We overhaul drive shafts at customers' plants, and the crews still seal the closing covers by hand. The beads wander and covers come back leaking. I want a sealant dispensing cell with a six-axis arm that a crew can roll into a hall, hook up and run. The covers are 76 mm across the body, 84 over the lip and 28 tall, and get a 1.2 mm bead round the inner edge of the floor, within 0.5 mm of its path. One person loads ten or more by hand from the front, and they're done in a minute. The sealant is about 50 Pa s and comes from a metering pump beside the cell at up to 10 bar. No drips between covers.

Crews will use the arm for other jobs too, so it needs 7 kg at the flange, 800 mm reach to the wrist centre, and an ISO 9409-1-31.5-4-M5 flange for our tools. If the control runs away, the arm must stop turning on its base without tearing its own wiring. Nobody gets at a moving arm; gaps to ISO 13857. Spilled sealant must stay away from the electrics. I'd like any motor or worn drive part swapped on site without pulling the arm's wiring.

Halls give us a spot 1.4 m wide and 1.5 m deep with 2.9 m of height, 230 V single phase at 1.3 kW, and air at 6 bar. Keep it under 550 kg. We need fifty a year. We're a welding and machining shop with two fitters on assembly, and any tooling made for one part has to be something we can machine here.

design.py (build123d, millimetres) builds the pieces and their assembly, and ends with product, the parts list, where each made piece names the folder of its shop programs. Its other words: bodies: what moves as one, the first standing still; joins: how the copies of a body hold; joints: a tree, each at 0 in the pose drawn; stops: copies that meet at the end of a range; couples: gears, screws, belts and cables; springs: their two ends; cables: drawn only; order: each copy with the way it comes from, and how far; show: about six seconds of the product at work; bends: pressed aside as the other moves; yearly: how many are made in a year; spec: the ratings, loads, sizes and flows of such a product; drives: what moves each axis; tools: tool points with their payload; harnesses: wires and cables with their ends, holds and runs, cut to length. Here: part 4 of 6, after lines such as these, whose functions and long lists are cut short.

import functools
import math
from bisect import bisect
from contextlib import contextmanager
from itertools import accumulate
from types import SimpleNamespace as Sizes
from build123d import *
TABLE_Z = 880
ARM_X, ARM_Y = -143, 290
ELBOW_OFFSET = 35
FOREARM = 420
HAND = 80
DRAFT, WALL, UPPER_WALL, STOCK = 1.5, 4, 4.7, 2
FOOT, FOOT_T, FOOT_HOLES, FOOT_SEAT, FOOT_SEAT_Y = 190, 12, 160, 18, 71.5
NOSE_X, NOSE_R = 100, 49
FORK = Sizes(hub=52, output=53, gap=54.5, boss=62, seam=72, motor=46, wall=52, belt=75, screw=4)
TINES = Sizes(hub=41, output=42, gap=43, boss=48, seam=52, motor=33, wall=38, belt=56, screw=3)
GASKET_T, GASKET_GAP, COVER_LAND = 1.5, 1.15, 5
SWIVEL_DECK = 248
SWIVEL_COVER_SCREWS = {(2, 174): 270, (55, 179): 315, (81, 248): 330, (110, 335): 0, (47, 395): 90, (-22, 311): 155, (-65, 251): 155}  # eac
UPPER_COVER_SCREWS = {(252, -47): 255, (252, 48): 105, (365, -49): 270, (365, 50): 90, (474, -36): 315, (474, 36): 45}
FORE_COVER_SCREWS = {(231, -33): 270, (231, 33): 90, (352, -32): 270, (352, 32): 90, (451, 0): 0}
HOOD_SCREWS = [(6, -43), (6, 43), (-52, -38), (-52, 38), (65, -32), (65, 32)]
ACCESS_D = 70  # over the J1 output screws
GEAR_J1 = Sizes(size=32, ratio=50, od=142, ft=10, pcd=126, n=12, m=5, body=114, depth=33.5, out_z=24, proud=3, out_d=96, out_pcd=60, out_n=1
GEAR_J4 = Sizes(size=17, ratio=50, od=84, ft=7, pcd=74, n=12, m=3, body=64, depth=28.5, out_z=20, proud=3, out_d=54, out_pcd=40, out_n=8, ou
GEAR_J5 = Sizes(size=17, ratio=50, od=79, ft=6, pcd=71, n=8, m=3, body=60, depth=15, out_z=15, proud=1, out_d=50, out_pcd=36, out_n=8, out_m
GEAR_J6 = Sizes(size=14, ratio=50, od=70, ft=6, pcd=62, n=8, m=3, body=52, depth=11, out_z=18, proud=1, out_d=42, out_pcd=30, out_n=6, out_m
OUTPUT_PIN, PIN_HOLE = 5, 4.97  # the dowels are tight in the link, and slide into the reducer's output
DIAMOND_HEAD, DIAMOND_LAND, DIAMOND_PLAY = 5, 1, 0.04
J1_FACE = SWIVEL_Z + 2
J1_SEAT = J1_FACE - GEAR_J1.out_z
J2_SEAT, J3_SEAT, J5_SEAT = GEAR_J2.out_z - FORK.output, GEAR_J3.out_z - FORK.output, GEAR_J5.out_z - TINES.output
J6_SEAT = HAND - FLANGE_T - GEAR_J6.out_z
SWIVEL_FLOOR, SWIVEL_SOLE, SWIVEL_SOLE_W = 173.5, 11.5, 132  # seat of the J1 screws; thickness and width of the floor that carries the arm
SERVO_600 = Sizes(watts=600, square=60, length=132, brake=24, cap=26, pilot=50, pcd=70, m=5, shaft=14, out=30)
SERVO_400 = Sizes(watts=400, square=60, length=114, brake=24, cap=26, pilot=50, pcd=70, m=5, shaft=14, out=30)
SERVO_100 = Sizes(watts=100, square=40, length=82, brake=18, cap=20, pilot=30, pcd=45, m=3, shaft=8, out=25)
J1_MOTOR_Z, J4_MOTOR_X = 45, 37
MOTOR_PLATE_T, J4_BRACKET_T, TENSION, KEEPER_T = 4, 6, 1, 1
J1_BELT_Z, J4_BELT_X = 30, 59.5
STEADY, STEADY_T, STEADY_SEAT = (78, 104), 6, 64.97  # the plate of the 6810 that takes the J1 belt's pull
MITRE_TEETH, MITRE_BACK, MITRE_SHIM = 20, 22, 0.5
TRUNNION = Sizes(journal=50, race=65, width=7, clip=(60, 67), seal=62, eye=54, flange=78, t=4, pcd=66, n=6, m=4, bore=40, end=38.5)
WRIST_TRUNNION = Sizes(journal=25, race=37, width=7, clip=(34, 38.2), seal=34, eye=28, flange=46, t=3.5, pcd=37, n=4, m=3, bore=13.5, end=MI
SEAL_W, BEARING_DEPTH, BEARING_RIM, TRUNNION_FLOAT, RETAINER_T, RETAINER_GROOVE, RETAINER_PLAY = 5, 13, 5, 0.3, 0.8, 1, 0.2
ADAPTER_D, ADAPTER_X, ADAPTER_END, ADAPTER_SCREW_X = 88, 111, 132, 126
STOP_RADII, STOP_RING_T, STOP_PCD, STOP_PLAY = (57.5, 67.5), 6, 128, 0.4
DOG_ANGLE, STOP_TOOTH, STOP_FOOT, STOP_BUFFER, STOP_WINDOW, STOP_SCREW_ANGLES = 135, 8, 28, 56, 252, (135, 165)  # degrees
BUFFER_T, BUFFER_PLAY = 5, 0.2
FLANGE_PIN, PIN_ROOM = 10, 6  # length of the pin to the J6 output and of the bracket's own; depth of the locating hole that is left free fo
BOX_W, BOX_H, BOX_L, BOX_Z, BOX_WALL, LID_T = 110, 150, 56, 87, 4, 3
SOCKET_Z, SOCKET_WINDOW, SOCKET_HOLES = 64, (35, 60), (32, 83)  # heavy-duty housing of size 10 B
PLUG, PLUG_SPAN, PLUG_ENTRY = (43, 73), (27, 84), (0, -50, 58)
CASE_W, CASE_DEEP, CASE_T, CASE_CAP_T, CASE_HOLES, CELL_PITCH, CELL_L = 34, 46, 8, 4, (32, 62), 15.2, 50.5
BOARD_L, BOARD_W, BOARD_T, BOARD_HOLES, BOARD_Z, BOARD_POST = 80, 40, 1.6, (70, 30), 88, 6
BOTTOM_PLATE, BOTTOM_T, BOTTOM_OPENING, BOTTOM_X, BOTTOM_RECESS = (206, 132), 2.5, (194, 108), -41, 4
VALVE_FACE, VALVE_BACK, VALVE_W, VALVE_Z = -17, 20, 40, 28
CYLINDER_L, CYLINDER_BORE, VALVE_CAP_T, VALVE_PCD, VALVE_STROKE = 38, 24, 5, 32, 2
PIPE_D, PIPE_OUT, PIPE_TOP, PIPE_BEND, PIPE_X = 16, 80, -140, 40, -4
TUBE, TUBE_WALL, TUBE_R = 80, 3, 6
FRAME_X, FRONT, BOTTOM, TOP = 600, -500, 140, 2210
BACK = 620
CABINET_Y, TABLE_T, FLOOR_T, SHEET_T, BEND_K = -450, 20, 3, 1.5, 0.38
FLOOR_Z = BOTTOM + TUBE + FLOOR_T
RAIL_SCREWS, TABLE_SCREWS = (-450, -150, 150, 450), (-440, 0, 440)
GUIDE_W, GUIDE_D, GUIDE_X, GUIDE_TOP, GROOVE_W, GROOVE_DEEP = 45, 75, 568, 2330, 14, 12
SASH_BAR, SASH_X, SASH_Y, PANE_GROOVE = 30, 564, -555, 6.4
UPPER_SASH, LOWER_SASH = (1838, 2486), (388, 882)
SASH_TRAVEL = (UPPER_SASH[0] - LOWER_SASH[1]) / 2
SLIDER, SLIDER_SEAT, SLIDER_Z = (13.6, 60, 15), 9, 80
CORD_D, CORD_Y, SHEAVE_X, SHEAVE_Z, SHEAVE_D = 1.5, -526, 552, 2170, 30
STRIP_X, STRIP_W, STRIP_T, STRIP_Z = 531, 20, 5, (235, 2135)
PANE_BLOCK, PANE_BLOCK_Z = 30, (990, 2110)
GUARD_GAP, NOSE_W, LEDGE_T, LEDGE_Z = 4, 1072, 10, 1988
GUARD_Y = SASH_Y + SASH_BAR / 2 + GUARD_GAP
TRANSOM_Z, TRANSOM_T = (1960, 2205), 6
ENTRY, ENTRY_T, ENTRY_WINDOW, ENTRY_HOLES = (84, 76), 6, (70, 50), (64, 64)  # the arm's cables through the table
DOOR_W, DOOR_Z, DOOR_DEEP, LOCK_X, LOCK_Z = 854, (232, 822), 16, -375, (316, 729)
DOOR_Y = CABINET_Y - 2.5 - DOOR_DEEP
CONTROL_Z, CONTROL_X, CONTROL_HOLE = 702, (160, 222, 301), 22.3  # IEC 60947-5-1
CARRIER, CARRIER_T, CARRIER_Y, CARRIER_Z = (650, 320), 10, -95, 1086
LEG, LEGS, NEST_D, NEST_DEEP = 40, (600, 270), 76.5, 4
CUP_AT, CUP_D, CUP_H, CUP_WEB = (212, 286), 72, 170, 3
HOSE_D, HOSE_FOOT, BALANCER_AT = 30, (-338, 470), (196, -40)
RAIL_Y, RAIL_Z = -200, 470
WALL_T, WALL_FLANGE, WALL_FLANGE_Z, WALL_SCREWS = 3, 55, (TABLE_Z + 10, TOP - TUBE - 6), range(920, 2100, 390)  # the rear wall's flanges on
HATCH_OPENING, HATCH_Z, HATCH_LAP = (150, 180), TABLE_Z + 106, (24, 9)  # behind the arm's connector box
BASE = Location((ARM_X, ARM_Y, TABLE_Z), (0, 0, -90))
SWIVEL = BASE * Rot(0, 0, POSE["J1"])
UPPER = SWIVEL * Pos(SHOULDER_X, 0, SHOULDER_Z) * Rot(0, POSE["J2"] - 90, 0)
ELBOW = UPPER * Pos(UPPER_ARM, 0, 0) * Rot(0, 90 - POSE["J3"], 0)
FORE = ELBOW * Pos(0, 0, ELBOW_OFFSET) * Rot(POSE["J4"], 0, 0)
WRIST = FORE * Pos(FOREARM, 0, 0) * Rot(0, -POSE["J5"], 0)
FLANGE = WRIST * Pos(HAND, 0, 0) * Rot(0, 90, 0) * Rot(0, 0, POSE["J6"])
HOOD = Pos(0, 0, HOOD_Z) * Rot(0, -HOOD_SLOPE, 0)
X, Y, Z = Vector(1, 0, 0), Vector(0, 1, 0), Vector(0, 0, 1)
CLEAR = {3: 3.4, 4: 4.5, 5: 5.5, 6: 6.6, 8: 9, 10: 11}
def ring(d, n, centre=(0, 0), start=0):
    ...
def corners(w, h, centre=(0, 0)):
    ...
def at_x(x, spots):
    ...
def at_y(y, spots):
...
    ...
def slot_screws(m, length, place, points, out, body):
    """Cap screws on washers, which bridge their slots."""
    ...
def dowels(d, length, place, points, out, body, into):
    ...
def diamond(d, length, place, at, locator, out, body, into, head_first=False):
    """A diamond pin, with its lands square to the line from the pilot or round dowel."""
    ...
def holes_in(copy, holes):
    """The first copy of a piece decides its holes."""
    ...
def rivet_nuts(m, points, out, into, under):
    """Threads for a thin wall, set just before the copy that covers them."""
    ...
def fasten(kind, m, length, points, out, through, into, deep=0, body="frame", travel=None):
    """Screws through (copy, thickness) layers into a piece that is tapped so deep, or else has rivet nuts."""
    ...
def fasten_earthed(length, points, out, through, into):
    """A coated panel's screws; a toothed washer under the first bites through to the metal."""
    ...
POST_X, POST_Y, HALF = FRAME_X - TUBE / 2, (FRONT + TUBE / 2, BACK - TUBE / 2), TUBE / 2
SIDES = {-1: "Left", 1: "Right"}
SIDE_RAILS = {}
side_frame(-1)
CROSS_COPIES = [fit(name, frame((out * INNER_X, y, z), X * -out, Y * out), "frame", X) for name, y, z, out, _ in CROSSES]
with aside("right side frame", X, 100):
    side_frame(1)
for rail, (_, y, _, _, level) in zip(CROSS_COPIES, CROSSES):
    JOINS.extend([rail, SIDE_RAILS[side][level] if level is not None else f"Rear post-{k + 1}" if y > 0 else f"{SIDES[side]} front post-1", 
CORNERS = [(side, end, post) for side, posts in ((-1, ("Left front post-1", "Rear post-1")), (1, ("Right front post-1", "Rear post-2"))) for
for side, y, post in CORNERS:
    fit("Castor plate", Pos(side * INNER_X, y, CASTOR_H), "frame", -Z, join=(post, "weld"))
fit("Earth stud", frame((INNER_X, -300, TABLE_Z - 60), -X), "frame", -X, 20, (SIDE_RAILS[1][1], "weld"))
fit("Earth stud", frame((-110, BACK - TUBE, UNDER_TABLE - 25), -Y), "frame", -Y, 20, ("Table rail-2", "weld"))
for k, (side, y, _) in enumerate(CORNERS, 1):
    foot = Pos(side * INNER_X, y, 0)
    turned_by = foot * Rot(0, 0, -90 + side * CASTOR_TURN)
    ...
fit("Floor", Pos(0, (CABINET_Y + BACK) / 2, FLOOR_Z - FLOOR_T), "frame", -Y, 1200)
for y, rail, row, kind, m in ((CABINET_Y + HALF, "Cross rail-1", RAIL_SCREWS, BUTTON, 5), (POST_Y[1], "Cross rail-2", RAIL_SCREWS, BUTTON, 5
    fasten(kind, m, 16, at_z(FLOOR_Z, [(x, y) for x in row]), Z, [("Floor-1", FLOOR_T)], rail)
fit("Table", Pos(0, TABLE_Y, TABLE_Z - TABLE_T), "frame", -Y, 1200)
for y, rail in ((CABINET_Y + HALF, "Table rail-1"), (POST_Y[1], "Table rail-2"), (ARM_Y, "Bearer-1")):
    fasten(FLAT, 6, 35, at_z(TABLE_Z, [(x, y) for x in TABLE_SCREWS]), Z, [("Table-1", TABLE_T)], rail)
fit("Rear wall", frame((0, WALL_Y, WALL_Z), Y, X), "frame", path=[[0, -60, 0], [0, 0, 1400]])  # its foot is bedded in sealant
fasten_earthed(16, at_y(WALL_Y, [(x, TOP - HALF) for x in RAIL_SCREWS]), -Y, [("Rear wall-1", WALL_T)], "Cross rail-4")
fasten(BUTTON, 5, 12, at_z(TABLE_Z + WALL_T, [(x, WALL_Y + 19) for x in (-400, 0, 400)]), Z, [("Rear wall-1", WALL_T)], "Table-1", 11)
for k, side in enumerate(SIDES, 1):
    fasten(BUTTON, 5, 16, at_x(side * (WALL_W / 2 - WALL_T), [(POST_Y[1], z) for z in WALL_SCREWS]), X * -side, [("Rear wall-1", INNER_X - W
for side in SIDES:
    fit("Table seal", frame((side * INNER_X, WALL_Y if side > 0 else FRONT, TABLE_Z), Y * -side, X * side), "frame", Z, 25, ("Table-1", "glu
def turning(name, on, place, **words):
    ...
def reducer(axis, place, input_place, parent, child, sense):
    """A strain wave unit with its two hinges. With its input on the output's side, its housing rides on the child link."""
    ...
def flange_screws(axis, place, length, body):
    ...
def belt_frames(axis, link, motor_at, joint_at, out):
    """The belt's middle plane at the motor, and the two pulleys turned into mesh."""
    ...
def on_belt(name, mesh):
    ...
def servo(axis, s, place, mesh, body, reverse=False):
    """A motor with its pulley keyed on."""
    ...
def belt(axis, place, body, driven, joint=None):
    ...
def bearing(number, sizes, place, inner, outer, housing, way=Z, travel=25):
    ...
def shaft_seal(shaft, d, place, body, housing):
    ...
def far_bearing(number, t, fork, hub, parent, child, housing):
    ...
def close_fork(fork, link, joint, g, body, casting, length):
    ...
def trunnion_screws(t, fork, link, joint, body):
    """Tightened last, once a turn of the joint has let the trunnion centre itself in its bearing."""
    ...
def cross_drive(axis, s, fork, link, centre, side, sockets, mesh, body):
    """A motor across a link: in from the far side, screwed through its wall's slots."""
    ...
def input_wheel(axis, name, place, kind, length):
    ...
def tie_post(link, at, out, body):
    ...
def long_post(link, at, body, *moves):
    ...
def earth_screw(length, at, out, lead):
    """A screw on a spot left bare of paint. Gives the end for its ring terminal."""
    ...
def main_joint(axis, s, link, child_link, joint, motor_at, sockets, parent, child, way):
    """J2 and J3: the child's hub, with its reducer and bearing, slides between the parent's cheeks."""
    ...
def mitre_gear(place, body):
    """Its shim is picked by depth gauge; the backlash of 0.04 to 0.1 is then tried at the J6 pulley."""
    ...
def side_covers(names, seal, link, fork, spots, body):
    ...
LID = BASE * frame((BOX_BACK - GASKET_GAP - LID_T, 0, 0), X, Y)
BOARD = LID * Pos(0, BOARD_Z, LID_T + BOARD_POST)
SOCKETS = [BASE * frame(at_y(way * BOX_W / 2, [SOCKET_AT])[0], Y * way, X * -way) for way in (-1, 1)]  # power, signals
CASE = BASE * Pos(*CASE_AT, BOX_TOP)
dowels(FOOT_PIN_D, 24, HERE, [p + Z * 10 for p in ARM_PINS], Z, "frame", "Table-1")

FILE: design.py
with aside("arm", Z, 40):
    fit("Base", BASE, "frame")
    run, drive, driven = belt_frames("J1", BASE, *at_z(J1_BELT_Z, [J1_MOTOR, (0, 0)]), -Z)
    unit, wheel_at = BASE * Pos(0, 0, J1_SEAT), on_belt("J1 pulley", driven)
    reducer("J1", unit, wheel_at * Pos(0, 0, 2 + GEAR_J1.in_z) * FLIP, "frame", "swivel", 1)
    PLACES["J1 flexspline"][0] = SWIVEL * Pos(0, 0, J1_SEAT)
    screws(CAP, 5, 14, unit, at_z(GEAR_J1.ft - GEAR_J1.m, flange_ring(GEAR_J1)), Z, "frame")
    stop_at = unit * Pos(0, 0, GEAR_J1.ft) * Rot(0, 0, DOG_ANGLE + 180)
    fit("Stop ring", stop_at, "frame", Z, 20)
    screws(FLAT, 5, 14, stop_at, STOP_RING_HOLES.points, Z, "frame")
    with aside("stop block", Z, 20):
        fit("Stop block", stop_at, "frame")
        for buffer_at in (stop_at, stop_at * Pos(0, 0, BUFFER_T) * Rot(180, 0, 0)):
            fit("Stop buffer", buffer_at, "frame", way_of(buffer_at, Y), 10, ("Stop block-1", "glue"))
    with aside("J1 input", -Z, 120):
        fit("J1 bearing plate", BASE * Pos(0, 0, J1_MOTOR_Z - STEADY_T), "frame")
        inner_ring = bearing(6810, TRUNNION, BASE * Pos(0, 0, J1_MOTOR_Z - (STEADY_T + TRUNNION.width) / 2), "J1 input", "frame", "J1 bearing plate-1")
        fit("J1 pulley", wheel_at, "J1 input", -Z, 80, (inner_ring, "press"))
    screws(CAP, 3, 30, wheel_at, at_z(27.5, ring(GEAR_J1.in_pcd, GEAR_J1.in_n)), Z, "J1 input", 100)
    screws(CAP, 5, 14, BASE, at_z(J1_MOTOR_Z - STEADY_T, STEADY_SCREWS), -Z, "frame")  # tightened last, once the plate has centred itself
    fit(bought("J1 face seal", "axial lip seal 136 x 145 x 6, FKM", "rubber FKM", "#4a3328 rubber", 16), stop_at * Pos(0, 0, STOP_RING_T), "frame", Z, 20, ("Base-1", "press"))  # seated on the stop ring
    with aside("J1 servo", -Z, 170):
        servo("J1", SERVO_400, BASE * frame((*J1_MOTOR, J1_MOTOR_Z), -Z, -X), drive, "frame", reverse=True)
        fit("J1 motor plate", BASE * Pos(*J1_MOTOR, J1_MOTOR_Z - MOTOR_PLATE_T), "frame", -Z, 40)
        screws(CAP, 5, 12, BASE, at_z(J1_MOTOR_Z - MOTOR_PLATE_T, motor_ring(SERVO_400, J1_MOTOR)), -Z, "frame")
    slot_screws(5, 12, BASE, at_z(J1_MOTOR_Z - MOTOR_PLATE_T, PLATE_SCREWS), -Z, "frame")
    belt("J1", run, "frame", "J1 pulley-1")
    POSTS["base"] = tie_post(BASE, (*BASE_POST, J1_MOTOR_Z), -Z, "frame")

    with aside("swivel", Z, 20):
        fit("Swivel", SWIVEL, "swivel")
        fit("Stop dog", SWIVEL * DOG_AT, "swivel", -Z, 10)
        screws(FLAT, 5, 12, SWIVEL * DOG_AT, DOG_HOLES.points, -Z, "swivel")
        diamond(OUTPUT_PIN, 10, SWIVEL, *at_z(J1_FACE - DIAMOND_HEAD, [*dowel_ring(GEAR_J1), (0, 0)]), -Z, "swivel", "Swivel-1")
    fit("J1 guide tube", SWIVEL * Pos(0, 0, J1_FACE), "swivel", Z, 400)
    fit("J1 keeper", SWIVEL * Pos(0, 0, SWIVEL_FLOOR), "swivel", Z, 250)
    screws(CAP, 4, 12, SWIVEL, at_z(SWIVEL_FLOOR + KEEPER_T, output_ring(GEAR_J1)), Z, "swivel")
    fit(bought("Access cap", f"sealing cap {ACCESS_D} x 4, NBR on steel", "rubber NBR", "black rubber", 22), SWIVEL * Pos(0, 0, SWIVEL_DECK - WALL), "swivel", Z, 170, ("Swivel-1", "press"))
    main_joint("J2", SERVO_600, SWIVEL, UPPER, J2_AT, J2_MOTOR, Z, "swivel", "upper arm", Z)
    POSTS["swivel"] = tie_post(SWIVEL, at_y(FORK.boss, [SWIVEL_POST])[0], Y, "swivel")
    POSTS["upper"] = tie_post(UPPER, at_y(WAIST_POST_Y, [WAIST_POST])[0], Y, "upper arm")
    main_joint("J3", SERVO_400, UPPER, ELBOW, J3_AT, J3_MOTOR, -X, "upper arm", "elbow", way_of(UPPER, X))
    POSTS["fork"] = tie_post(UPPER, at_y(FORK.boss, [UPPER_POST])[0], Y, "upper arm")

    run, drive4, driven = belt_frames("J4", ELBOW, *at_x(J4_BELT_X, [J4_MOTOR, (0, ELBOW_OFFSET)]), X)
    unit, wheel_at = ELBOW * frame((NOSE_X, 0, ELBOW_OFFSET), X, Y), on_belt("J4 pulley", driven * FLIP)
    with aside("J4 gear", way_of(unit), 60):
        reducer("J4", unit, wheel_at * Pos(0, 0, 2 + GEAR_J4.in_z) * FLIP, "elbow", "forearm", 1)
        fit("J4 pulley", wheel_at, "J4 input", way_of(wheel_at), 10)
        screws(CAP, 3, 12, wheel_at, PULLEYS["J4 pulley"].holes[0].points, Z, "J4 input")
    flange_screws("J4", unit, 14, "elbow")
    belt("J4", run, "elbow", "J4 pulley-1")  # hung on its pulley before the harness passes through it
    adapter_at = FORE * frame((ADAPTER_X, 0, 0), X, Y)
    with aside("adapter", way_of(unit), 20):
        fit("Forearm adapter", adapter_at, "forearm")
        shaft_seal(GEAR_J4.body, 76, adapter_at * Pos(0, 0, SEAL_W + 0.6) * FLIP, "forearm", "Forearm adapter-1")
        diamond(OUTPUT_PIN, 10, adapter_at, *at_z(ADAPTER_FACE - DIAMOND_HEAD, [*dowel_ring(GEAR_J4), (0, 0)]), -Z, "forearm", "Forearm adapter-1")
    fit("J4 guide tube", adapter_at * Pos(0, 0, ADAPTER_FACE), "forearm", way_of(unit), 90)
    fit("J4 keeper", adapter_at * Pos(0, 0, ADAPTER_FACE + 5), "forearm", way_of(unit), 20)
    screws(CAP, 3, 10, adapter_at, at_z(ADAPTER_FACE + 5 + KEEPER_T, output_ring(GEAR_J4)), Z, "forearm")
    fit("Forearm", FORE, "forearm", way_of(unit), 40)
    for hole in FORE_RADIAL_HOLES:
        screws(FLAT, 4, 12, FORE, hole.points, hole.out, "forearm")
    POSTS["fore"] = long_post(FORE, FORE_POST, "forearm", -Y * 15, X * 50, -Y * 100)
    screws(BUTTON, 5, 25, FORE, FORE_HOLES[5].points, Y, "forearm")

    run, drive, driven = belt_frames("J5", FORE, *at_y(-TINES.belt, [J5_MOTOR, J5_AT]), -Y)
    unit, wheel_at = WRIST * frame((0, J5_SEAT, 0), -Y, X), on_belt("J5 pulley", driven)
    j6_unit = WRIST * frame((J6_SEAT, 0, 0), X, Y)
    with aside("wrist", way_of(FORE, X), 100):
        fit("Wrist", WRIST, "wrist")
        far_bearing(6805, WRIST_TRUNNION, TINES, WRIST, "forearm", "wrist", "Wrist-1")
        reducer("J5", unit, wheel_at * Pos(0, 0, -GEAR_J5.in_z), "forearm", "wrist", 1)
        PLACES["J5 flexspline"][0] = FORE * frame((FOREARM, J5_SEAT, 0), -Y, X)
        flange_screws("J5", unit, 12, "wrist")
        with aside("J6 gear", way_of(j6_unit), 60):
            reducer("J6", j6_unit, j6_unit, "wrist", "flange", 1)
            PLACES["J6 flexspline"][0] = FLANGE * Pos(0, 0, J6_SEAT - HAND)
            quill_at = j6_unit * Pos(0, 0, -GEAR_J6.depth) * FLIP
            with aside("J6 bearings", way_of(quill_at), 40):
                fit("J6 quill", quill_at, "wrist")
                inner_rings = [bearing(688, None, quill_at * Pos(0, 0, z), "J6 input", "wrist", "J6 quill-1", Z * way) for z, way in ((0, -1), (QUILL_L - 5, 1))]
            JOINS.extend([inner, "J6 wave generator-1", "press"] for inner in inner_rings)
            screws(FLAT, 3, 8, quill_at, ROUNDS["J6 quill"][1][0].points, Z, "wrist")
            j6_mitre = mitre_gear(j6_unit * Pos(0, 0, -J6_SEAT), "J6 input")
        flange_screws("J6", j6_unit, 12, "wrist")
        with aside("tool flange", way_of(FLANGE), 10):
            fit("Tool flange", FLANGE, "flange")
            dowels(OUTPUT_PIN, FLANGE_PIN, FLANGE, at_z(-PIN_ROOM - FLANGE_PIN, dowel_ring(GEAR_J6)), -Z, "flange", "Tool flange-1")  # set from behind in retaining compound
        screws(CAP, 3, 12, FLANGE, at_z(-4, output_ring(GEAR_J6)), Z, "flange")
        bought("Grease plug", "screw plug DIN 906 M8 x 1", "steel", "blackened steel", 2.4, threads=[thread(8, Z * 0, Z * -8, True, 1)])
        fit("Grease plug", WRIST * frame(GREASE_PORT.points[0] + X * 0.5, -X), "wrist", way_of(WRIST, -X), 12)  # the gears' room is filled to a third with the reducers' grease
    close_fork(TINES, FORE, J5_AT, GEAR_J5, "forearm", "Forearm-1", 12)
    run6, drive6, driven6 = belt_frames("J6", FORE, *at_y(TINES.belt, [J6_MOTOR, J5_AT]), Y)
    in_mesh = [WRIST * frame((0, 0, 0), Y, X) * Rot(0, 0, (k + 0.5) * 360 / MITRE_TEETH) for k in range(MITRE_TEETH)]
    across = max(in_mesh, key=lambda place: math.cos(J6_TEETH * math.radians(way_of(place, X).get_angle(way_of(driven6, X)))))  # the tooth at which the belt meshes too
    with aside("cross shaft", way_of(across), 60):
        fit("Wrist trunnion", FORE * frame((FOREARM, TINES.boss, 0), Y, X), "forearm")
        with aside("shaft with its outer bearing", way_of(across), 60):
            fit("Cross shaft", across, "cross shaft")
            at_collar = bearing(688, None, across * Pos(0, 0, CROSS_COLLAR - 5), "cross shaft", "forearm", "Wrist trunnion-1", -Z, 45)
        at_gear = bearing(688, None, across * Pos(0, 0, WRIST_TRUNNION.end), "cross shaft", "forearm", "Wrist trunnion-1", -Z)  # pressed on both rings, with shaft and trunnion on a stepped anvil
        JOINS.extend([inner, "Cross shaft-1", "press"] for inner in (at_collar, at_gear))
        cross_mitre = mitre_gear(across, "cross shaft")
        fit("J6 pulley", on_belt("J6 pulley", across * Pos(0, 0, TINES.belt) * FLIP), "cross shaft", way_of(across), 15)
        screws(SET, 3, 4, across, [Vector(SHAFT_FLAT + 4, 0, TINES.belt)], X, "cross shaft", 8)
    turning("cross shaft", "wrist", across * Pos(0, 0, TINES.hub))
    COUPLES.append({"follows": "cross shaft", "drive": "J6 input", "ratio": -1, "between": [cross_mitre, j6_mitre]})
    trunnion_screws(WRIST_TRUNNION, TINES, FORE, J5_AT, "forearm")
    fit(bought("Tool socket", "M12 panel socket, 8 poles, with leads", "brass", "black plastic", 16, threads=[thread(12, (0, 0, 0), (0, 0, -7), True, 1)]), FORE * Pos(TOOL_SOCKET_X, 0, FORE_DECK), "forearm", way_of(FORE), 15)
    fit(bought("Air port", "push-in bulkhead M10 x 1, hose 4 outside and 2 inside", "brass", "nickel", 10, threads=[thread(10, (0, 0, 0), (0, 0, -7), True, 1)]), [FORE * Pos(p) for p in at_z(FORE_DECK, AIR_PORTS)], "forearm", way_of(FORE), 15)

    fit("Connector box", BASE, "frame", Y, 20, ("Base-1", "glue"))  # bedded in adhesive sealant
    for socket in SOCKETS:
        fit(bought("Arm socket", "heavy-duty connector, size 10 B, 42 poles, 250 V 10 A, bulkhead housing", "aluminium", "dark grey paint", 150), socket, "frame", way_of(socket), 20)
        screws(CAP, 4, 8, socket, at_z(4, corners(*SOCKET_HOLES)), Z, "frame")
    fit("Air port", [BASE * frame(p, -Y) for p in BOX_HOLES[1].points], "frame", way_of(SOCKETS[0]), 15)
    # The harness is drawn in here and tied to its posts, while hood and forearm are still free of their motors.
    with aside("J4 servo", path=[way_of(ELBOW, X * -8), way_of(ELBOW, Z * 60)]):
        servo("J4", SERVO_100, ELBOW * frame((J4_MOTOR_X, *J4_MOTOR), X, Y), drive4, "elbow")
        fit("J4 motor bracket", ELBOW * frame((J4_MOTOR_X, 0, 0), X, Y), "elbow", way_of(ELBOW, X), 40)
        screws(BUTTON, 3, 12, ELBOW, at_x(J4_LUG_X, motor_ring(SERVO_100, J4_MOTOR)), X, "elbow")
    slot_screws(4, 16, ELBOW, at_x(J4_MOTOR_X, J4_SCREWS), -X, "elbow")  # tightened while a gauge pulls the motor up with 60 N
    cross_drive("J5", SERVO_100, TINES, FORE, J5_MOTOR, -1, Z, drive, "forearm")
    cross_drive("J6", SERVO_100, TINES, FORE, J6_MOTOR, 1, -X, drive6, "forearm")
    DRIVES[-1]["with"] = "J5"
    belt("J5", run, "forearm", input_wheel("J5", "J5 pulley", wheel_at, BUTTON, 22))
    belt("J6", run6, "forearm", "J6 pulley-1", "cross shaft")
    BATTERY_CASE = "panel battery case, 4 x AA in series, with leads and sealed cap"
    fit(bought("Battery holder", BATTERY_CASE, "PA6", "black plastic", 40, threads=[thread(3, p, p - Z * CASE_T) for p in at_z(CASE_T, CASE_CAP_SCREWS)]), CASE, "frame", Z, 50)
    screws(CAP, 3, 12, CASE, at_z(CASE_T, corners(*CASE_HOLES)), Z, "frame")
    cells = [CASE * frame((*at, CASE_T - CELL_L * (k % 2)), Z * (-1) ** (k + 1)) for k, at in enumerate(corners(CELL_PITCH, CELL_PITCH))]
    fit(bought("Backup cell", "CELL AA"), cells, "frame", Z, 55)  # the contact springs of case and cap are left out
    fit(bought("Battery cap", "cap of the panel battery case", "PA6", "black plastic", 10), CASE, "frame", Z, 10)
    screws(CAP, 3, 10, CASE, at_z(CASE_T + CASE_CAP_T, CASE_CAP_SCREWS), Z, "frame")
    with aside("lid", Y, 40):
        fit("Battery lid", LID, "frame")
        fit("Lid gasket", LID * Pos(0, 0, LID_T), "frame", -Y, 10, ("Battery lid-1", "glue"))
        bought("Board standoff", "hexagon standoff M3 x 6, male and female", "brass", "nickel", 1.3, threads=[thread(3, (0, 0, 0), (0, 0, -3), True), thread(3, (0, 0, 6), (0, 0, 1))])
        fit("Board standoff", [LID * Pos(p) for p in at_z(LID_T, BOARD_SCREWS)], "frame", -Y, 10)
        fit("Battery board", BOARD, "frame", -Y, 10)
        screws(BUTTON, 3, 6, BOARD, at_z(BOARD_T, corners(*BOARD_HOLES)), Z, "frame")
    screws(CAP, 4, 70, LID, at_z(0, BOX_SCREWS), -Z, "frame")
    plate_at = BASE * Pos(0, 0, BOTTOM_RECESS - GASKET_GAP - BOTTOM_T)
    fit("Bottom gasket", BASE * Pos(0, 0, BOTTOM_RECESS - GASKET_T), "frame", -Z, 10)
    fit("Bottom plate", plate_at, "frame", -Z, 10)
    screws(FLAT, 3, 8, plate_at, at_z(0, BOTTOM_SCREWS), -Z, "frame")
    side_covers(("Swivel belt cover", "Swivel cable cover"), "Swivel gasket", SWIVEL, FORK, SWIVEL_COVER_SCREWS, "swivel")
    side_covers(("Upper belt cover", "Upper cable cover"), "Upper gasket", UPPER, FORK, UPPER_COVER_SCREWS, "upper arm")
    side_covers(("Forearm right cover", "Forearm left cover"), "Forearm gasket", FORE, TINES, FORE_COVER_SCREWS, "forearm")
    fit("Hood gasket", ELBOW * HOOD, "elbow", way_of(ELBOW * HOOD), 50)
    fit("Elbow hood", ELBOW, "elbow", way_of(ELBOW * HOOD), 50)
    screws(CAP, 3, 10, ELBOW * HOOD, at_z(COVER_LAND, HOOD_SCREWS), Z, "elbow", 50)
COUPLES += [{"follows": f"{axis} motor", "drive": joint, "between": [MOTORS[axis].pulley, driven], "belt": copy} for axis, (joint, driven, copy) in BELT_DRIVES.items()]
fasten(CAP, 10, 30, at_z(TABLE_Z + FOOT_T, corners(FOOT_HOLES, FOOT_HOLES, (ARM_X, ARM_Y))), Z, [("Base-1", FOOT_T)], "Table-1", TABLE_T + 3)
ARM_EARTHS = [*(earth_screw(10, p, Y, Z) for p in BASE_HOLES[-1].points), earth_screw(6, BOX_HOLES[3].points[0], Z, Y)]
fit("Service hatch", frame((ARM_X, WALL_Y + WALL_T, HATCH_Z), Y, X), "frame", Y, 100)  # driver, screws and battery lid pass through its opening
fasten(BUTTON, 5, 16, at_y(WALL_Y + 2 * WALL_T, corners(HATCH_OPENING[0] + HATCH_LAP[0], HATCH_OPENING[1] - 40, (ARM_X, HATCH_Z))), Y, [("Service hatch-1", WALL_T)], "Rear wall-1")

# ---- Valve
made("Valve bracket, Valve cylinder, Valve cap", ALU, "aluminium")
made("Valve body", "stainless steel 304", "stainless steel", threads=[thread(8, Z * VALVE_BOTTOM, Z * (VALVE_BOTTOM - 10.5), pitch=1)])
made("Nozzle holder", "stainless steel 303", "stainless steel", threads=[thread(8, Z * -9, Z * -2, True, 1), thread(6, Z * 21.5, Z * 27, True, 0.75)])
made("Feed pipe", "stainless steel 304", "stainless steel")
made("Valve piston", "stainless steel 303", "stainless steel", threads=[thread(3, Z * DISC_HIGH, Z * (DISC_HIGH + 7))])
made("Valve poppet", "stainless steel 303", "stainless steel", threads=[thread(3, Z * (DISC_HIGH + 1), Z * (DISC_HIGH + 5.5), True)])
made("Valve plug, Clamp disc", "stainless steel 303", "stainless steel")
made("Valve spring", "spring steel", "bright steel")
made("Diaphragm", "rubber FKM", "#4a3328 rubber")
ACTUATOR = FLANGE * VALVE_AXIS
AIR_FITTING = ACTUATOR * frame(AIR_SEAT, Y)
COUPLING = FLANGE * frame((PIPE_X, PIPE_OUT, PIPE_TOP), -Z)

def with_o_ring(name, place, body, way):
    (d, z, width), = GROOVES[name]
    with aside(name.lower() + " with its ring", way, 40):
        fit(name, place, body)
        fit(bought(f"O-ring {int(d)}", f"ORING {d - 0.1:.1f}x1.5"), place * Pos(0, 0, z + width / 2), body, -way, 30)


with aside("bracket", -Z, 20):
    fit("Valve bracket", FLANGE, "flange")
    dowels(OUTPUT_PIN, FLANGE_PIN, FLANGE, at_z(1 - PIN_ROOM, dowel_ring(GEAR_J6)), -Z, "flange", "Valve bracket-1")
screws(FLAT, 5, 14, FLANGE, BRACKET_HOLES[0].points, Z, "flange")
with aside("valve", -Y, 80):
    fit("Valve body", FLANGE, "flange")
    fit("Feed pipe", FLANGE, "flange", X, 10, ("Valve body-1", "weld"))  # TIG socket weld, all round
    fit(bought("Hose coupling", "swivel coupling, pipe 16 to PTFE hose, with conduit socket", "stainless steel 304", "black plastic", 110), COUPLING, "flange", Z, 20, ("Feed pipe-1", "crimp"))  # a cutting ring under a union nut
    round_at, diamond_at = at_x(VALVE_BACK + DIAMOND_HEAD, VALVE_PINS)
    dowels(OUTPUT_PIN, 12, FLANGE, [round_at], X, "flange", "Valve body-1")
    diamond(OUTPUT_PIN, 12, FLANGE, diamond_at, round_at, X, "flange", "Valve body-1")
    fit("Valve poppet", ACTUATOR, "valve piston", Y, 50)
    fit("Clamp disc", ACTUATOR * Pos(0, 0, DISC_LOW + DISC_T) * FLIP, "valve piston", -Y, 15)
    fit("Diaphragm", ACTUATOR, "flange", -Y, 15)
    fit("Clamp disc", ACTUATOR * Pos(0, 0, DISC_HIGH - DISC_T), "valve piston", -Y, 15)  # the piston, screwed home on the poppet's shoulder, squeezes the bead by a fifth
    fit("Valve cylinder", ACTUATOR, "flange", -Y, 15)
    fit("Valve spring", ACTUATOR * Pos(0, 0, SPRING_SEAT), "flange", -Y, 35)
    with_o_ring("Valve piston", ACTUATOR, "valve piston", -Y)
    with_o_ring("Valve plug", FLANGE * frame(VALVE_REAR[0], -X), "flange", Y)  # the bracket keeps it in
    with_o_ring("Valve cap", ACTUATOR * Pos(0, 0, CYLINDER_L), "flange", -Y)
    screws(CAP, 3, 45, ACTUATOR, at_z(CYLINDER_L + VALVE_CAP_T, VALVE_SCREWS), Z, "flange")
    fit(bought("Air fitting", "push-in fitting M5 for hose 4", "brass", "nickel", 4, threads=[thread(5, (0, 0, 0), (0, 0, -4), True)]), AIR_FITTING, "flange", way_of(AIR_FITTING), 8)
    fit(bought("O-ring 9", "ORING 9x1.5"), FLANGE * Pos(0, 0, VALVE_BOTTOM - NOZZLE_SEAL / 2), "flange", -Z, 12)
    fit("Nozzle holder", FLANGE * Pos(0, 0, VALVE_BOTTOM), "flange", -Z, 14)
    fit(bought("O-ring 3", "ORING 3.5x1.2"), FLANGE * Pos(0, 0, VALVE_BOTTOM + 27.5), "flange", -Z, 12)
    fit(bought("Needle", "dispensing nozzle, bore 1.2, M6 x 0.75", "stainless steel 304", "stainless steel", 7, threads=[thread(6, (0, 0, 0), (0, 0, 8), pitch=0.75)]), FLANGE * Pos(0, 0, VALVE_BOTTOM + 20), "flange", -Z, 12)
screws(CAP, 5, 12, FLANGE, BRACKET_HOLES[2].points, X, "flange")
fit(bought("Part sensor", "diffuse photoelectric sensor 24 V", "ABS", "#e07b28 plastic", 25, threads=[thread(3, p, p - X * 8) for p in at_x(VALVE_BACK, SENSOR_MOUNT)]), FLANGE, "flange", -Y, 60)
screws(CAP, 3, 12, FLANGE, BRACKET_HOLES[3].points, X, "flange")
JOINTS.append({"name": "valve", "type": "slide", "on": "flange", "moves": "valve piston", "at": spot(ACTUATOR, 0, 0, PISTON_Z), "axis": way_of(ACTUATOR, -Z), "range": [0, VALVE_STROKE], "holds_by": "load"})  # air opens it, the spring shuts it
STOPS += [{"joint": "valve", "at": 0, "between": ["Valve poppet-1", "Valve body-1"]}, {"joint": "valve", "at": VALVE_STROKE, "between": ["Valve piston-1", "Valve cylinder-1"]}]

# ---- On the table
made("Carrier leg, Left guide post, Right guide post, Sash rail, Upper stile, Lower stile", PROFILE, "aluminium")
made("Cup holder", POM, "white plastic")
made("Slider, Cord sheave", POM, "black plastic")
for side in SIDES:
    x = side * LEGS[0] / 2
    feet = [(x, CARRIER_Y + way * LEGS[1] / 2) for way in (-1, 1)]
    legs = [fit("Carrier leg", Pos(*foot, TABLE_Z), "frame", Z, 20) for foot in feet]
    bearer = fit("Carrier bearer", frame((x, feet[0][1] - LEG / 2, CARRIER_Z - 5), Y, X), "frame", Z, 20)
    for leg, foot in zip(legs, feet):
        fasten(CAP, 8, 35, at_z(TABLE_Z - TABLE_T, [foot]), -Z, [("Table-1", TABLE_T)], leg, 19, travel=130)
        fasten(FLAT, 8, 25, at_z(CARRIER_Z, [foot]), Z, [(bearer, 10)], leg, 19)
    holes_in(bearer, drilled([Vector(x, CARRIER_Y, CARRIER_Z)], Z, 10, 12, ream=True))
    dowels(10, 24, HERE, [Vector(x, CARRIER_Y, CARRIER_Z + 14)], Z, "frame", bearer)
JUNCTION = Pos(2, 75, TABLE_Z)
fit(bought("Junction box", "sensor junction box 160 x 186 x 80, 24 V", "ABS", "#8d8b92 plastic", 700), JUNCTION, "frame", Z, 20)
fasten(BUTTON, 5, 12, [spot(JUNCTION, x, 0, 3) for x in (-88, 88)], Z, [("Junction box-1", 3)], "Table-1", 12)
SENSOR_X, SENSOR_Y, SENSOR_T = (112, 250), 10, PANELS["Sensor bracket"].t
for x in SENSOR_X:
    bracket = fit("Sensor bracket", frame((x, SENSOR_Y, TABLE_Z + 70), Y, X), "frame", Z, 20)
    fasten(BUTTON, 5, 12, at_z(TABLE_Z + SENSOR_T, [(x + way * 10, SENSOR_Y + 36) for way in (-1, 1)]), Z, [(bracket, SENSOR_T)], "Table-1", 12, travel=150)
    sensor_at = frame((x, SENSOR_Y, TABLE_Z + (102 if x == SENSOR_X[0] else 56)), -Y, X)
    sensor = fit(bought("Carrier sensor", "photoelectric sensor 24 V with background suppression", "ABS", "black plastic", 45), sensor_at, "frame", -Y, 20)
    screws(BUTTON, 4, 8, sensor_at, at_z(3, lugs(CARRIER_SENSOR[1])), Z, "frame")
    holes_in("Sensor bracket-1", tapped([spot(sensor_at, SENSOR_X[0] - x, y, 0) for _, y in lugs(CARRIER_SENSOR[1])], -Y, 4, SENSOR_T + 1.5))
fit("Cup holder", Pos(*CUP_AT, TABLE_Z), "frame", Z, 20)
fit(bought("Wide washer", "washer ISO 7093, 6.4 x 18 x 1.6", "steel", "zinc steel", 2.8), Pos(*CUP_AT, TABLE_Z + CUP_WEB), "frame", Z, 30)
fasten(BUTTON, 6, 16, at_z(TABLE_Z + CUP_WEB + 1.6, [CUP_AT]), Z, [("Wide washer-1", 1.6), ("Cup holder-1", CUP_WEB)], "Table-1", 13)
fit(bought("Waste cup", "waste cup 72 x 170, HDPE", "HDPE", "white plastic", 60), Pos(*CUP_AT, TABLE_Z + 8), "frame", Z, 40, ("Cup holder-1", "rests"))
GLANDS = {"Gland M12": (12, 5), "Gland M16": (16, 9)}


def gland(name, at, out, into, wall, travel=20):
    """Fits a gland, and gives it as a hold for its cable."""
    m, bore = GLANDS[name]
    bought(name, f"cable gland M{m} x 1.5 for {bore:.0f} mm", "PA6", "black plastic", m, threads=[thread(m, (0, 0, 0), (0, 0, -8), True, 1.5)])
    holes_in(into, tapped([Vector(at)], out, m, wall + 3, pitch=1.5))
    return {"by": fit(name, frame(at, out), "frame", out, travel), "at": Vector(at) + out * (m / 4 + 2), "along": out}


for socket in SOCKETS:  # each plug comes up through its window, and its cable slides in the entry's slot as the plug is pulled
    plug = bought("Arm plug", "heavy-duty connector, size 10 B, 42 poles, 250 V 10 A, hood with side entry", "aluminium", "dark grey paint", 210)
    fit(plug, socket, "frame", way_of(socket), 20, (f"Arm socket-{len(PLACES.get(plug, [])) + 1}", "snap"))  # a locking lever
    window = spot(socket, 0, -SOCKET_Z, PLUG_ENTRY[2] + 8)
    PANELS["Table"].cuts.append(rounded(*ENTRY_WINDOW, 6, (window.X, window.Y - TABLE_Y)))
    entry_at = frame(window, Z, X)  # on top, where its frame keeps spills from the window
    entry = fit(bought("Cable entry", "split cable entry 84 x 76 with gasket and foam insert, IP54", "PA6", "grey plastic", 35), entry_at, "frame", way_of(socket), 60)
    fasten(BUTTON, 4, 16, [spot(entry_at, p) for p in at_z(ENTRY_T, corners(*ENTRY_HOLES))], Z, [(entry, ENTRY_T)], "Table-1", 12)
SENSOR_GLAND = gland("Gland M16", (492, 75, TABLE_Z), Z, "Table-1", TABLE_T)
bought("Hose bush", "bush M40 x 1.5 for conduit 30", "PA6", "black plastic", 20, threads=[thread(HOSE_BUSH, Z * 0, Z * (-TABLE_T - 8), True, 1.5)])
bought("Hose outlet", "conduit bush M40 x 1.5 with side outlets", "PA6", "black plastic", 35, threads=[thread(HOSE_BUSH, Z * 0, Z * (-FLOOR_T - 8), True, 1.5)])
bought("Bush nut", "lock nut M40 x 1.5", "PA6", "black plastic", 7, threads=[thread(HOSE_BUSH, Z * 0, Z * 7, pitch=1.5)])
OUTLET = Pos(*HOSE_FOOT, FLOOR_Z)
for name, copy, z, t in (("Hose bush", "Table-1", TABLE_Z, TABLE_T), ("Hose outlet", "Floor-1", FLOOR_Z, FLOOR_T)):
    fit(name, Pos(*HOSE_FOOT, z), "frame", Z, 32)
    fit("Bush nut", frame((*HOSE_FOOT, z - t), -Z), "frame", -Z, 100)
    holes_in(copy, drilled(at_z(z, [HOSE_FOOT]), Z, HOSE_BUSH + 0.5, t + 0.5))

# ---- In the cabinet
CABINET = Pos(*CONTROLLER_AT, FLOOR_Z)
fit(bought("Controller", "robot controller 230 V 1200 W: main board, six-axis amplifier, stop board, fans", "steel", "#c9c9c4 paint", 40000), CABINET, "frame", path=[[0, 0, 15], [0, -600, 0]])
fasten(BUTTON, 6, 16, at_z(FLOOR_Z + 3, corners(CONTROLLER[0] + 24, 200, CONTROLLER_AT)), Z, [("Controller-1", 3)], "Floor-1")
PLATE_X = 280
fit("Mounting plate", frame((PLATE_X, RAIL_Y, FLOOR_Z + 200), Y, X), "frame", Z, 20)
fasten(BUTTON, 6, 16, at_z(FLOOR_Z + FLOOR_T, corners(380, 36, (PLATE_X, RAIL_Y + 48))), Z, [("Mounting plate-1", FLOOR_T)], "Floor-1")
fit(bought("DIN rail", "mounting rail EN 60715 35 x 7.5, 430 long", "steel", "zinc steel", 140), frame((PLATE_X, RAIL_Y, RAIL_Z), -Y, X), "frame", -Y, 20)
fasten(BUTTON, 5, 12, at_y(RAIL_Y - 1, [(PLATE_X + x, RAIL_Z) for x in (-205, 0, 205)]), -Y, [("DIN rail-1", 1)], "Mounting plate-1")
for name, sold_as, finish, grams in (("Terminal block", "rail terminals 2.5 mm2 with earth terminals, 10 ways", "grey plastic", 110), ("Circuit breaker", "circuit breaker 2 poles C10 230 V", "white plastic", 230),
                                     ("Power supply", "rail power supply 230 V to 24 V 2.5 A", "#3b5f9c plastic", 330), ("Safety relay", "configurable safety relay 24 V, six inputs of two channels, monitored reset, five contacts, lock output", "yellow plastic", 320),
                                     ("Logic controller", "logic controller 24 V, 14 inputs, 10 outputs, Ethernet", "dark grey plastic", 480)):
    fit(bought(name, sold_as, "PC", finish, grams), frame((RAIL_UNITS[name][0], RAIL_Y, RAIL_Z), -Y, X), "frame", -Y, 20, ("DIN rail-1", "snap"))


def lugged_unit(name, sizes, place, into, length=12, deep=0, body="frame"):
    copy = fit(name, place, body, way_of(place), 15)
    fasten(BUTTON, 4, length, [spot(place, x, y, 3) for x, y in lugs(sizes[1])], way_of(place), [(copy, 3)], into, deep, body)
    return place


POST_GLANDS = {name: gland(f"Gland M{m}", (x, FRONT + TUBE, z), Y, "Right front post-1", TUBE_WALL) for name, m, x, z in (("mains", 16, 578, 750), ("lamp", 12, 540, 750), ("interlock", 12, 548, 700), ("station", 16, 576, 660), ("lock", 12, 542, 620))}
LOOM_Z, LOOM_X, FEED_AT, PUMP_OUTLET = RAIL_Z + 135, (480, 428, 376, 324, 220), (405, 330), (180, -340)
PUMP_GLAND = gland("Gland M12", (*PUMP_OUTLET, FLOOR_Z), Z, "Floor-1", FLOOR_T)
LOOM_HOLES = drilled(at_y(RAIL_Y, [*((x, LOOM_Z) for x in LOOM_X), FEED_AT]), -Y, CLEAR[5], FLOOR_T + 0.5)
*LOOM_POSTS, FEED_POST = [tie_post(HERE, p, -Y, "frame") for p in LOOM_HOLES.points]
fit(bought("Nut M5", "ISO4032 M5"), [frame(p + Y * FLOOR_T, Y) for p in LOOM_HOLES.points], "frame", Y, 10)
holes_in("Mounting plate-1", LOOM_HOLES)


def earth_point(number, body):
    """Fits an earth stud's nut, and gives the end for its ring terminal."""
    place = PLACES["Earth stud"][number - 1]
    fit("Nut M5", place * Pos(0, 0, 2), body, way_of(place), 20)
    return {"on": f"Earth stud-{number}", "by": "ring M5", "at": spot(place, 0, 0, 1), "out": -Z, "row": way_of(place)}


FRAME_EARTH, REAR_EARTH = earth_point(1, "frame"), earth_point(2, "frame")
CABINET_FITTED = STEPS[0][-1]["put"][0]

# ---- Walls and roof
made("Header, Kick plate, Back panel, Side panel, Front panel, Cabinet door", SHEET, GREY)
made("Roof", "aluminium 5052-H32", GREY)
made("Side pane, Transom pane, Transom ledge, Upper pane, Lower pane", "PC", "clear")
ROOF_Z = TOP + FLOOR_T
fit("Roof", Pos(0, MID_Y, TOP), "frame", Z, 20)
fit("Header", frame((0, FRONT, (ROOF_Z + GUIDE_TOP) / 2), Y, X), "frame", Z, 20)
fasten_earthed(16, at_z(ROOF_Z + SHEET_T, [(x, POST_Y[0]) for x in RAIL_SCREWS]), Z, [("Header-1", SHEET_T), ("Roof-1", FLOOR_T)], "Cross rail-3")
fasten_earthed(16, at_z(ROOF_Z, [(x, POST_Y[1]) for x in RAIL_SCREWS]), Z, [("Roof-1", FLOOR_T)], "Cross rail-4")
MAINS_AT = (584, -445)
ROOF_GLAND = gland("Gland M16", (*MAINS_AT, ROOF_Z), Z, "Roof-1", FLOOR_T)
LAMP = Pos(512, -450, ROOF_Z)
put(copies(bought("Signal lamp foot", "signal tower 24 V 3 W, three tiers, on a pole", "aluminium", "aluminium", 190), LAMP, "frame") + copies(bought("Signal lamp", "signal tower 24 V 3 W, three tiers, on a pole", "PC", "#e3cfcc plastic", 90), LAMP, "frame"), Z, 20)
LAMP_SCREWS = [spot(LAMP, 30, y, 3) for _, y in lugs(26)]
fasten(BUTTON, 4, 12, LAMP_SCREWS, Z, [("Signal lamp foot-1", 3)], "Roof-1")
holes_in("Roof-1", drilled([spot(LAMP, 28, 0, 0)], Z, 12, FLOOR_T + 0.5))
EYE = Pos(*BALANCER_AT, TOP)
BALANCER = EYE * Pos(0, 0, -16) * Rot(0, BALANCER_LEAN, 0) * Pos(0, 0, -9)
SLING = BALANCER * Pos(0, 0, -BALANCER_L - 100) * Rot(0, 0, -40)
HANGER = "spring balancer 1 to 2 kg with M8 suspension eye and hose sling"  # it swings and pays out its cord, but is drawn fixed
put(copies(bought("Balancer eye", HANGER, "steel", "zinc steel", 25, threads=[thread(8, (0, 0, 0), (0, 0, 12), True)]), EYE, "frame")
    + copies(bought("Balancer", HANGER, "PA6", "#1c34c8 plastic", 550), BALANCER, "frame") + copies(bought("Hose sling", HANGER, "PA6", "black plastic", 45), SLING, "frame"), -Z, 120)
holes_in("Roof-1", drilled([spot(EYE, 0, 0, FLOOR_T)], Z, CLEAR[8], FLOOR_T + 0.5))
fit(bought("Nut M8", "ISO4032 M8"), EYE * Pos(0, 0, FLOOR_T), "frame", Z, 20)

PANEL_Z, RAIL_ROW = 504, (BOTTOM + HALF, TABLE_Z - HALF)
M22, M22_STUD = [thread(22, Z * -SHEET_T, Z * -16.5, pitch=1)], [thread(22, Z * 0, Z * -14, True, 1)]
bought("Lock nut", "lock nut M22 x 1.5", "steel", "zinc steel", 8, threads=[thread(22, Z * 0, Z * 5, pitch=1.5)])
PENDANT, MODE = (frame((x, BACK + SHEET_T, 640), Y, -X) for x in (-180, -120))
SOLENOID_GLAND = frame((-70, BACK + SHEET_T, 330), Y)


def air_unit(name, sizes, x, z):
    """The air service stands outside the cabinet, on the back panel"""
    place = frame((x, BACK + SHEET_T, z), Y, -X)
    fit(name, place, "frame", Y, 15)
    screws(BUTTON, 4, 10, place, at_z(3, lugs(sizes[1])), Z, "frame")
    fit(bought("Nut M4", "ISO4032 M4"), [place * frame(p, -Z) for p in at_z(-SHEET_T, lugs(sizes[1]))], "frame", -Y, 10)
    holes_in("Back panel-1", drilled([spot(place, p) for p in at_z(0, lugs(sizes[1]))], Y, CLEAR[4], SHEET_T + 0.5))
    return place


with aside("back panel", Y, 60):
    fit("Back panel", frame((0, BACK, PANEL_Z), Y, -X), "frame")
    fit(bought("Pendant socket", "panel socket for the teach pendant, 17 poles, with lead and bridging cap", "brass", "nickel", 70, threads=[thread(22, Z * 0, Z * -10, True, 1.5)]), PENDANT, "frame", Y, 20)
    fit("Lock nut", PENDANT * Pos(0, 0, -SHEET_T - 5), "frame", -Y, 20)
    fit(bought("Mode switch", "key switch 22 mm, automatic and teach", "PA6", "black plastic", 35, threads=M22_STUD), MODE, "frame", Y, 20)
    fit(bought("Mode contacts", "contact block with collar, 1 make and 1 break, 24 V 3 A", "PA6", "dark grey plastic", 28, threads=M22), MODE, "frame", -Y, 30)
    AIR_ISOLATOR = air_unit(bought("Air isolator", "lockable shut-off valve 3/2 G1/4, with exhaust silencer", "aluminium", "#c0281e paint", 190), SHUT_OFF, 195, 450)
    AIR_REGULATOR = air_unit(bought("Air regulator", "filter regulator G1/4, 6 bar, with gauge", "aluminium", "grey paint", 320), REGULATOR, 100, 430)
    SOLENOID = air_unit(bought("Solenoid valve", "solenoid valve 3/2, 24 V 1 W", "aluminium", "#3b5f9c paint", 110), AIR_VALVE, 10, 435)
    SOLENOID_HOLD = {"by": fit("Gland M12", SOLENOID_GLAND, "frame", Y, 20), "at": spot(SOLENOID_GLAND, 0, 0, 5), "along": Y}
    fit(bought("Gland nut", "lock nut M12 x 1.5", "PA6", "black plastic", 1, threads=[thread(12, Z * 0, Z * 5, pitch=1.5)]), SOLENOID_GLAND * Pos(0, 0, -SHEET_T - 5), "frame", -Y, 20)
HOSE_CLIP = frame((-160, BACK + SHEET_T, 215), Y, -X)
fit(bought("Hose clip", "self-adhesive cable clip for 4 mm", "PA6", "black plastic", 1), HOSE_CLIP, "frame", Y, 10, ("Back panel-1", "glue"))
holes_in("Back panel-1", drilled([SOLENOID_GLAND.position], Y, 12.3, SHEET_T + 0.5))
holes_in("Back panel-1", drilled([PENDANT.position, MODE.position], Y, CONTROL_HOLE, SHEET_T + 0.5))
for z, rail in zip(RAIL_ROW, ("Cross rail-2", "Table rail-2")):
    fasten_earthed(12, at_y(BACK + SHEET_T, [(x, z) for x in RAIL_SCREWS]), Y, [("Back panel-1", SHEET_T)], rail)
bought("Pane block", "panel fixing block 30 x 30 x 30, two threads M5", "aluminium", "aluminium", 70, threads=[thread(5, Z * 0, Z * 13), thread(5, *[(PANE_BLOCK / 2 - deep, 0, PANE_BLOCK - 10) for deep in (0, 10)])])
for side in SIDES:
    low, middle, high = SIDE_RAILS[side]
    block_x, block_y = side * (FRAME_X - PANE_BLOCK / 2), BACK - TUBE - PANE_BLOCK + 10
    pane_block = fit("Pane block", [frame((block_x, BACK - TUBE, z), -Y, X * side) for z in PANE_BLOCK_Z], "frame", X * side, 40)
    screws(CAP, 5, 90, HERE, at_y(BACK, [(block_x, z) for z in PANE_BLOCK_Z]), Y, "frame")
    wall = fit("Side panel", frame((side * FRAME_X, MID_Y, 493), X * side, Y * side), "frame", X * side, 20)
    pane = fit("Side pane", frame((side * FRAME_X + PANELS["Side pane"].t * (side > 0), MID_Y, 1522), -X, -Y), "frame", X * side, 20)
    for z, rail in ((BOTTOM + HALF, low), (TABLE_Z - 60, middle)):
        fasten_earthed(12, at_x(side * (FRAME_X + SHEET_T), [(MID_Y + y, z) for y in TABLE_SCREWS]), X * side, [(wall, SHEET_T)], rail)
    rows = [(rail, [(MID_Y + y, z) for y in TABLE_SCREWS]) for z, rail in ((TABLE_Z - 20, middle), (TOP - HALF, high))]
    rows += [(post, [(y, z) for z in (1300, 1740)]) for y, post in zip(POST_Y, [post for at, _, post in CORNERS if at == side])]
    for tube_copy, row in rows:
        fasten(BUTTON, 5, 16, at_x(side * (FRAME_X + PANELS["Side pane"].t), row), X * side, [(pane, PANELS["Side pane"].t)], tube_copy)
    for y, out in ((BACK, Y), (BACK - TUBE, -Y)):
        holes_in(rows[-1][0], drilled(at_y(y, [(block_x, z) for z in PANE_BLOCK_Z]), out, 6, TUBE_WALL + 1))
    fasten(BUTTON, 5, 12, at_x(side * (FRAME_X + PANELS["Side pane"].t), [(block_y, z) for z in PANE_BLOCK_Z]), X * side, [(pane, PANELS["Side pane"].t)], pane_block, 10)

# ---- Cabinet door
DOOR = frame((0, DOOR_Y, sum(DOOR_Z) / 2), Y, X)
DOOR_BAR = frame((330, DOOR_Y + SHEET_T, 590), Y)
HINGES = [Pos(DOOR_W / 2 + 5, CABINET_Y - 7, z) for z in LOCK_Z]
bought("Hinge pin half", "weld-on hinge 10 x 72", "mild steel S235", GREY, 22)
bought("Hinge socket half", "weld-on hinge 10 x 72", "mild steel S235", GREY, 16)
CONTROLS = [frame((x, DOOR_Y, CONTROL_Z), -Y, X) for x in CONTROL_X]  # in reach once the sashes are shut; buttons and knob are drawn fixed
LOCK, HANDLE = "quarter-turn cabinet lock M22 x 18", "rotary handle 65 x 65, red on yellow, lockable"
bought("Lock body", LOCK, "zinc", "chrome", 30, threads=[thread(22, Z * 0, Z * -18, True, 1.5)])
bought("Lock barrel", LOCK, "zinc", "chrome", 18, threads=[thread(5, Z * (-LOCK_L - 2.8), Z * (8 - LOCK_L))])
bought("Lock cam", "cam 45 for cabinet lock", "steel", "zinc steel", 22)
with aside("cabinet front", -Y, 160):
    fit("Front panel", frame((0, CABINET_Y, PANEL_Z), -Y, X), "frame")
    fit("Hinge pin half", HINGES, "frame", -Y, 20, ("Front panel-1", "weld"))
    with aside("cabinet door", path=[[0, 0, 20], [0, -50, 0]]):
        fit("Cabinet door", DOOR, "cabinet door")
        fit("Hinge socket half", HINGES, "cabinet door", X, 20, ("Cabinet door-1", "weld"))
        fit("Earth stud", frame((360, DOOR_Y + SHEET_T, CONTROL_Z), Y), "cabinet door", Y, 20, ("Cabinet door-1", "weld"))
        fit(bought("Tie stud", "welding pin 8 x 45", "mild steel S235", "copper", 18), DOOR_BAR, "cabinet door", Y, 20, ("Cabinet door-1", "weld"))
    DOOR_EARTH = earth_point(3, "cabinet door")
    fit(bought("Start button", "push button 22 mm, black", "PA6", "black plastic", 15, threads=M22_STUD), CONTROLS[0], "cabinet door", -Y, 20)
    fit(bought("Reset button", "push button 22 mm, blue", "PA6", "#27527a plastic", 15, threads=M22_STUD), CONTROLS[1], "cabinet door", -Y, 20)
    fit(bought("Contact block", "contact block with collar, 1 make, 24 V 3 A", "PA6", "dark grey plastic", 22, threads=M22), CONTROLS[:2], "cabinet door", Y, 30)
    put(copies(bought("Main switch plate", HANDLE, "PA6", "#d9a81e plastic", 40, threads=M22_STUD), CONTROLS[2], "cabinet door")
        + copies(bought("Main switch knob", HANDLE, "PA6", "#a3180c plastic", 30), CONTROLS[2], "cabinet door"), -Y, 20)
    fit(bought("Main switch", "switch disconnector 2 poles 230 V 20 A", "PA6", "dark grey plastic", 110, threads=M22), CONTROLS[2], "cabinet door", Y, 30)
    for k, z in enumerate(LOCK_Z, 1):
        lock = frame((LOCK_X, DOOR_Y, z), -Y, X)
        put(copies("Lock body", lock, "cabinet door") + copies("Lock barrel", lock, f"lock {k}"), -Y, 30)
        fit("Lock nut", lock * Pos(0, 0, -SHEET_T - 5), "cabinet door", Y, 30)
        fit("Lock cam", lock, f"lock {k}", Y, 10)
        screws(BUTTON, 5, 10, lock, [Z * (-LOCK_L - 3)], -Z, f"lock {k}")
        turning(f"lock {k}", "cabinet door", lock, range=[0, 90], holds_by=[f"Lock barrel-{k}", f"Lock body-{k}"])
holes_in("Cabinet door-1", drilled([place.position for place in CONTROLS] + at_y(DOOR_Y, [(LOCK_X, z) for z in LOCK_Z]), -Y, CONTROL_HOLE, SHEET_T + 0.5))
for z, rail in zip(RAIL_ROW, ("Cross rail-1", "Table rail-1")):
    fasten_earthed(12, at_y(CABINET_Y - 2, [(x, z) for x in RAIL_SCREWS]), -Y, [("Front panel-1", 2)], rail)
turning("cabinet door", "frame", HINGES[0], range=[0, 133], lifts_off=True, after={"lock 1": 90, "lock 2": 90, "upper sash": -SASH_TRAVEL})

# ---- Front and sashes
fit("Kick plate", frame((0, FRONT - SHEET_T, BOTTOM + 44), Y, X), "frame", -Y, 40)
bought("Sheave stud", "cantilever pin 8 x 10, M6, tapped M5", "steel", "zinc steel", 28, threads=[thread(6, Z * 0, Z * -12, True), thread(5, Z * (FRONT - CORD_Y + 5), Z * (FRONT - CORD_Y - 6))])
bought("Cord anchor", "anchor post M5 with cross hole", "steel", "zinc steel", 6, threads=[thread(5, Z * 0, Z * -28, True)])

for side, name in SIDES.items():
    post = f"{name} front post-1"
    fasten(BUTTON, 5, 12, at_y(FRONT - SHEET_T, [(side * 550, BOTTOM + z) for z in (18, 66)]), -Y, [("Kick plate-1", SHEET_T)], post)
    strip = fit("Edge strip", Pos(side * (STRIP_X + 3), FRONT - STRIP_T / 2, STRIP_Z[0]), "frame", X * side, 100)
    fasten(FLAT, 4, 16, at_y(FRONT - STRIP_T, [(side * (STRIP_X + 3), z) for z in (285, 800, 1315, 1830)]), -Y, [(strip, STRIP_T)], post)
    stud_at = frame((side * SHEAVE_X, FRONT, SHEAVE_Z), -Y)
    rivet_nuts(6, [stud_at.position], -Y, post, fit("Sheave stud", stud_at, "frame", -Y, 15))
    fit("Cord sheave", stud_at * Pos(0, 0, FRONT - CORD_Y - 4.9), f"{name.lower()} sheave", -Y, 15)
    screws(BUTTON, 5, 10, stud_at, [Z * (FRONT - CORD_Y + 5)], Z, "frame")
    turning(f"{name.lower()} sheave", "frame", stud_at * Pos(0, 0, FRONT - CORD_Y))
TRANSOM_TOP = [(x, TOP - HALF) for x in RAIL_SCREWS]
fit(bought("Pane spacer", "spacer 5.3 x 15 x 5, aluminium", "aluminium", "aluminium", 2), [frame(p, -Y) for p in at_y(FRONT, TRANSOM_TOP)], "frame", -Y, 10)
with aside("transom", path=[[0, -3, 0], [0, 0, -60], [0, -60, 0]]):
    fit("Transom pane", frame((0, FRONT - STRIP_T, sum(TRANSOM_Z) / 2), -Y, X), "frame")
    fit("Transom ledge", Pos(0, (TRANSOM_Y + GUARD_Y) / 2, LEDGE_Z), "frame", -Y, 20, ("Transom pane-1", "glue"))  # solvent cement
fasten(BUTTON, 5, 25, at_y(TRANSOM_Y, TRANSOM_TOP), -Y, [("Transom pane-1", TRANSOM_T), ("Pane spacer-1", STRIP_T)], "Cross rail-3")
for k, (side, name) in enumerate(SIDES.items(), 1):
    fasten(BUTTON, 5, 25, at_y(TRANSOM_Y, [(side * (STRIP_X + 3), z) for z in (1975, 2100)]), -Y, [("Transom pane-1", TRANSOM_T), (f"Edge strip-{k}", STRIP_T)], f"{name} front post-1")
ANCHORS, SLIDERS = {}, {}


def guide_post(side):
    x = side * (GUIDE_X + GUIDE_W / 2)
    with aside(f"{SIDES[side].lower()} guide", X * side, 60):
        guide = fit(f"{SIDES[side]} guide post", frame((x, FRONT, BOTTOM if side > 0 else GUIDE_TOP), Z * side, X * side), "frame")
        for name, z in (("Bottom", LOWER_SASH[0] + SLIDER_Z - SLIDER[1]), ("Top", GUIDE_TOP - SLIDER[1] / 2)):  # the groove's two stops
            stop_at = frame((side * (GUIDE_X + GROOVE_DEEP), SASH_Y, z), X * -side, Y)
            SLIDERS[name, side] = stop = fit("Slider", stop_at, "frame", X * -side, 20)
            fasten(CAP, 4, 14, [spot(stop_at, u, v, SLIDER_SEAT) for u, v in SLIDER_SCREWS], X * -side, [(stop, SLIDER_SEAT)], guide, 7.5)
    fasten(FLAT, 6, 90, at_y(FRONT - GUIDE_D, [(x - 3 * side, z) for z in (260, 900, 1540, 2180)]), -Y, [(guide, GUIDE_D)], f"{SIDES[side]} front post-1")
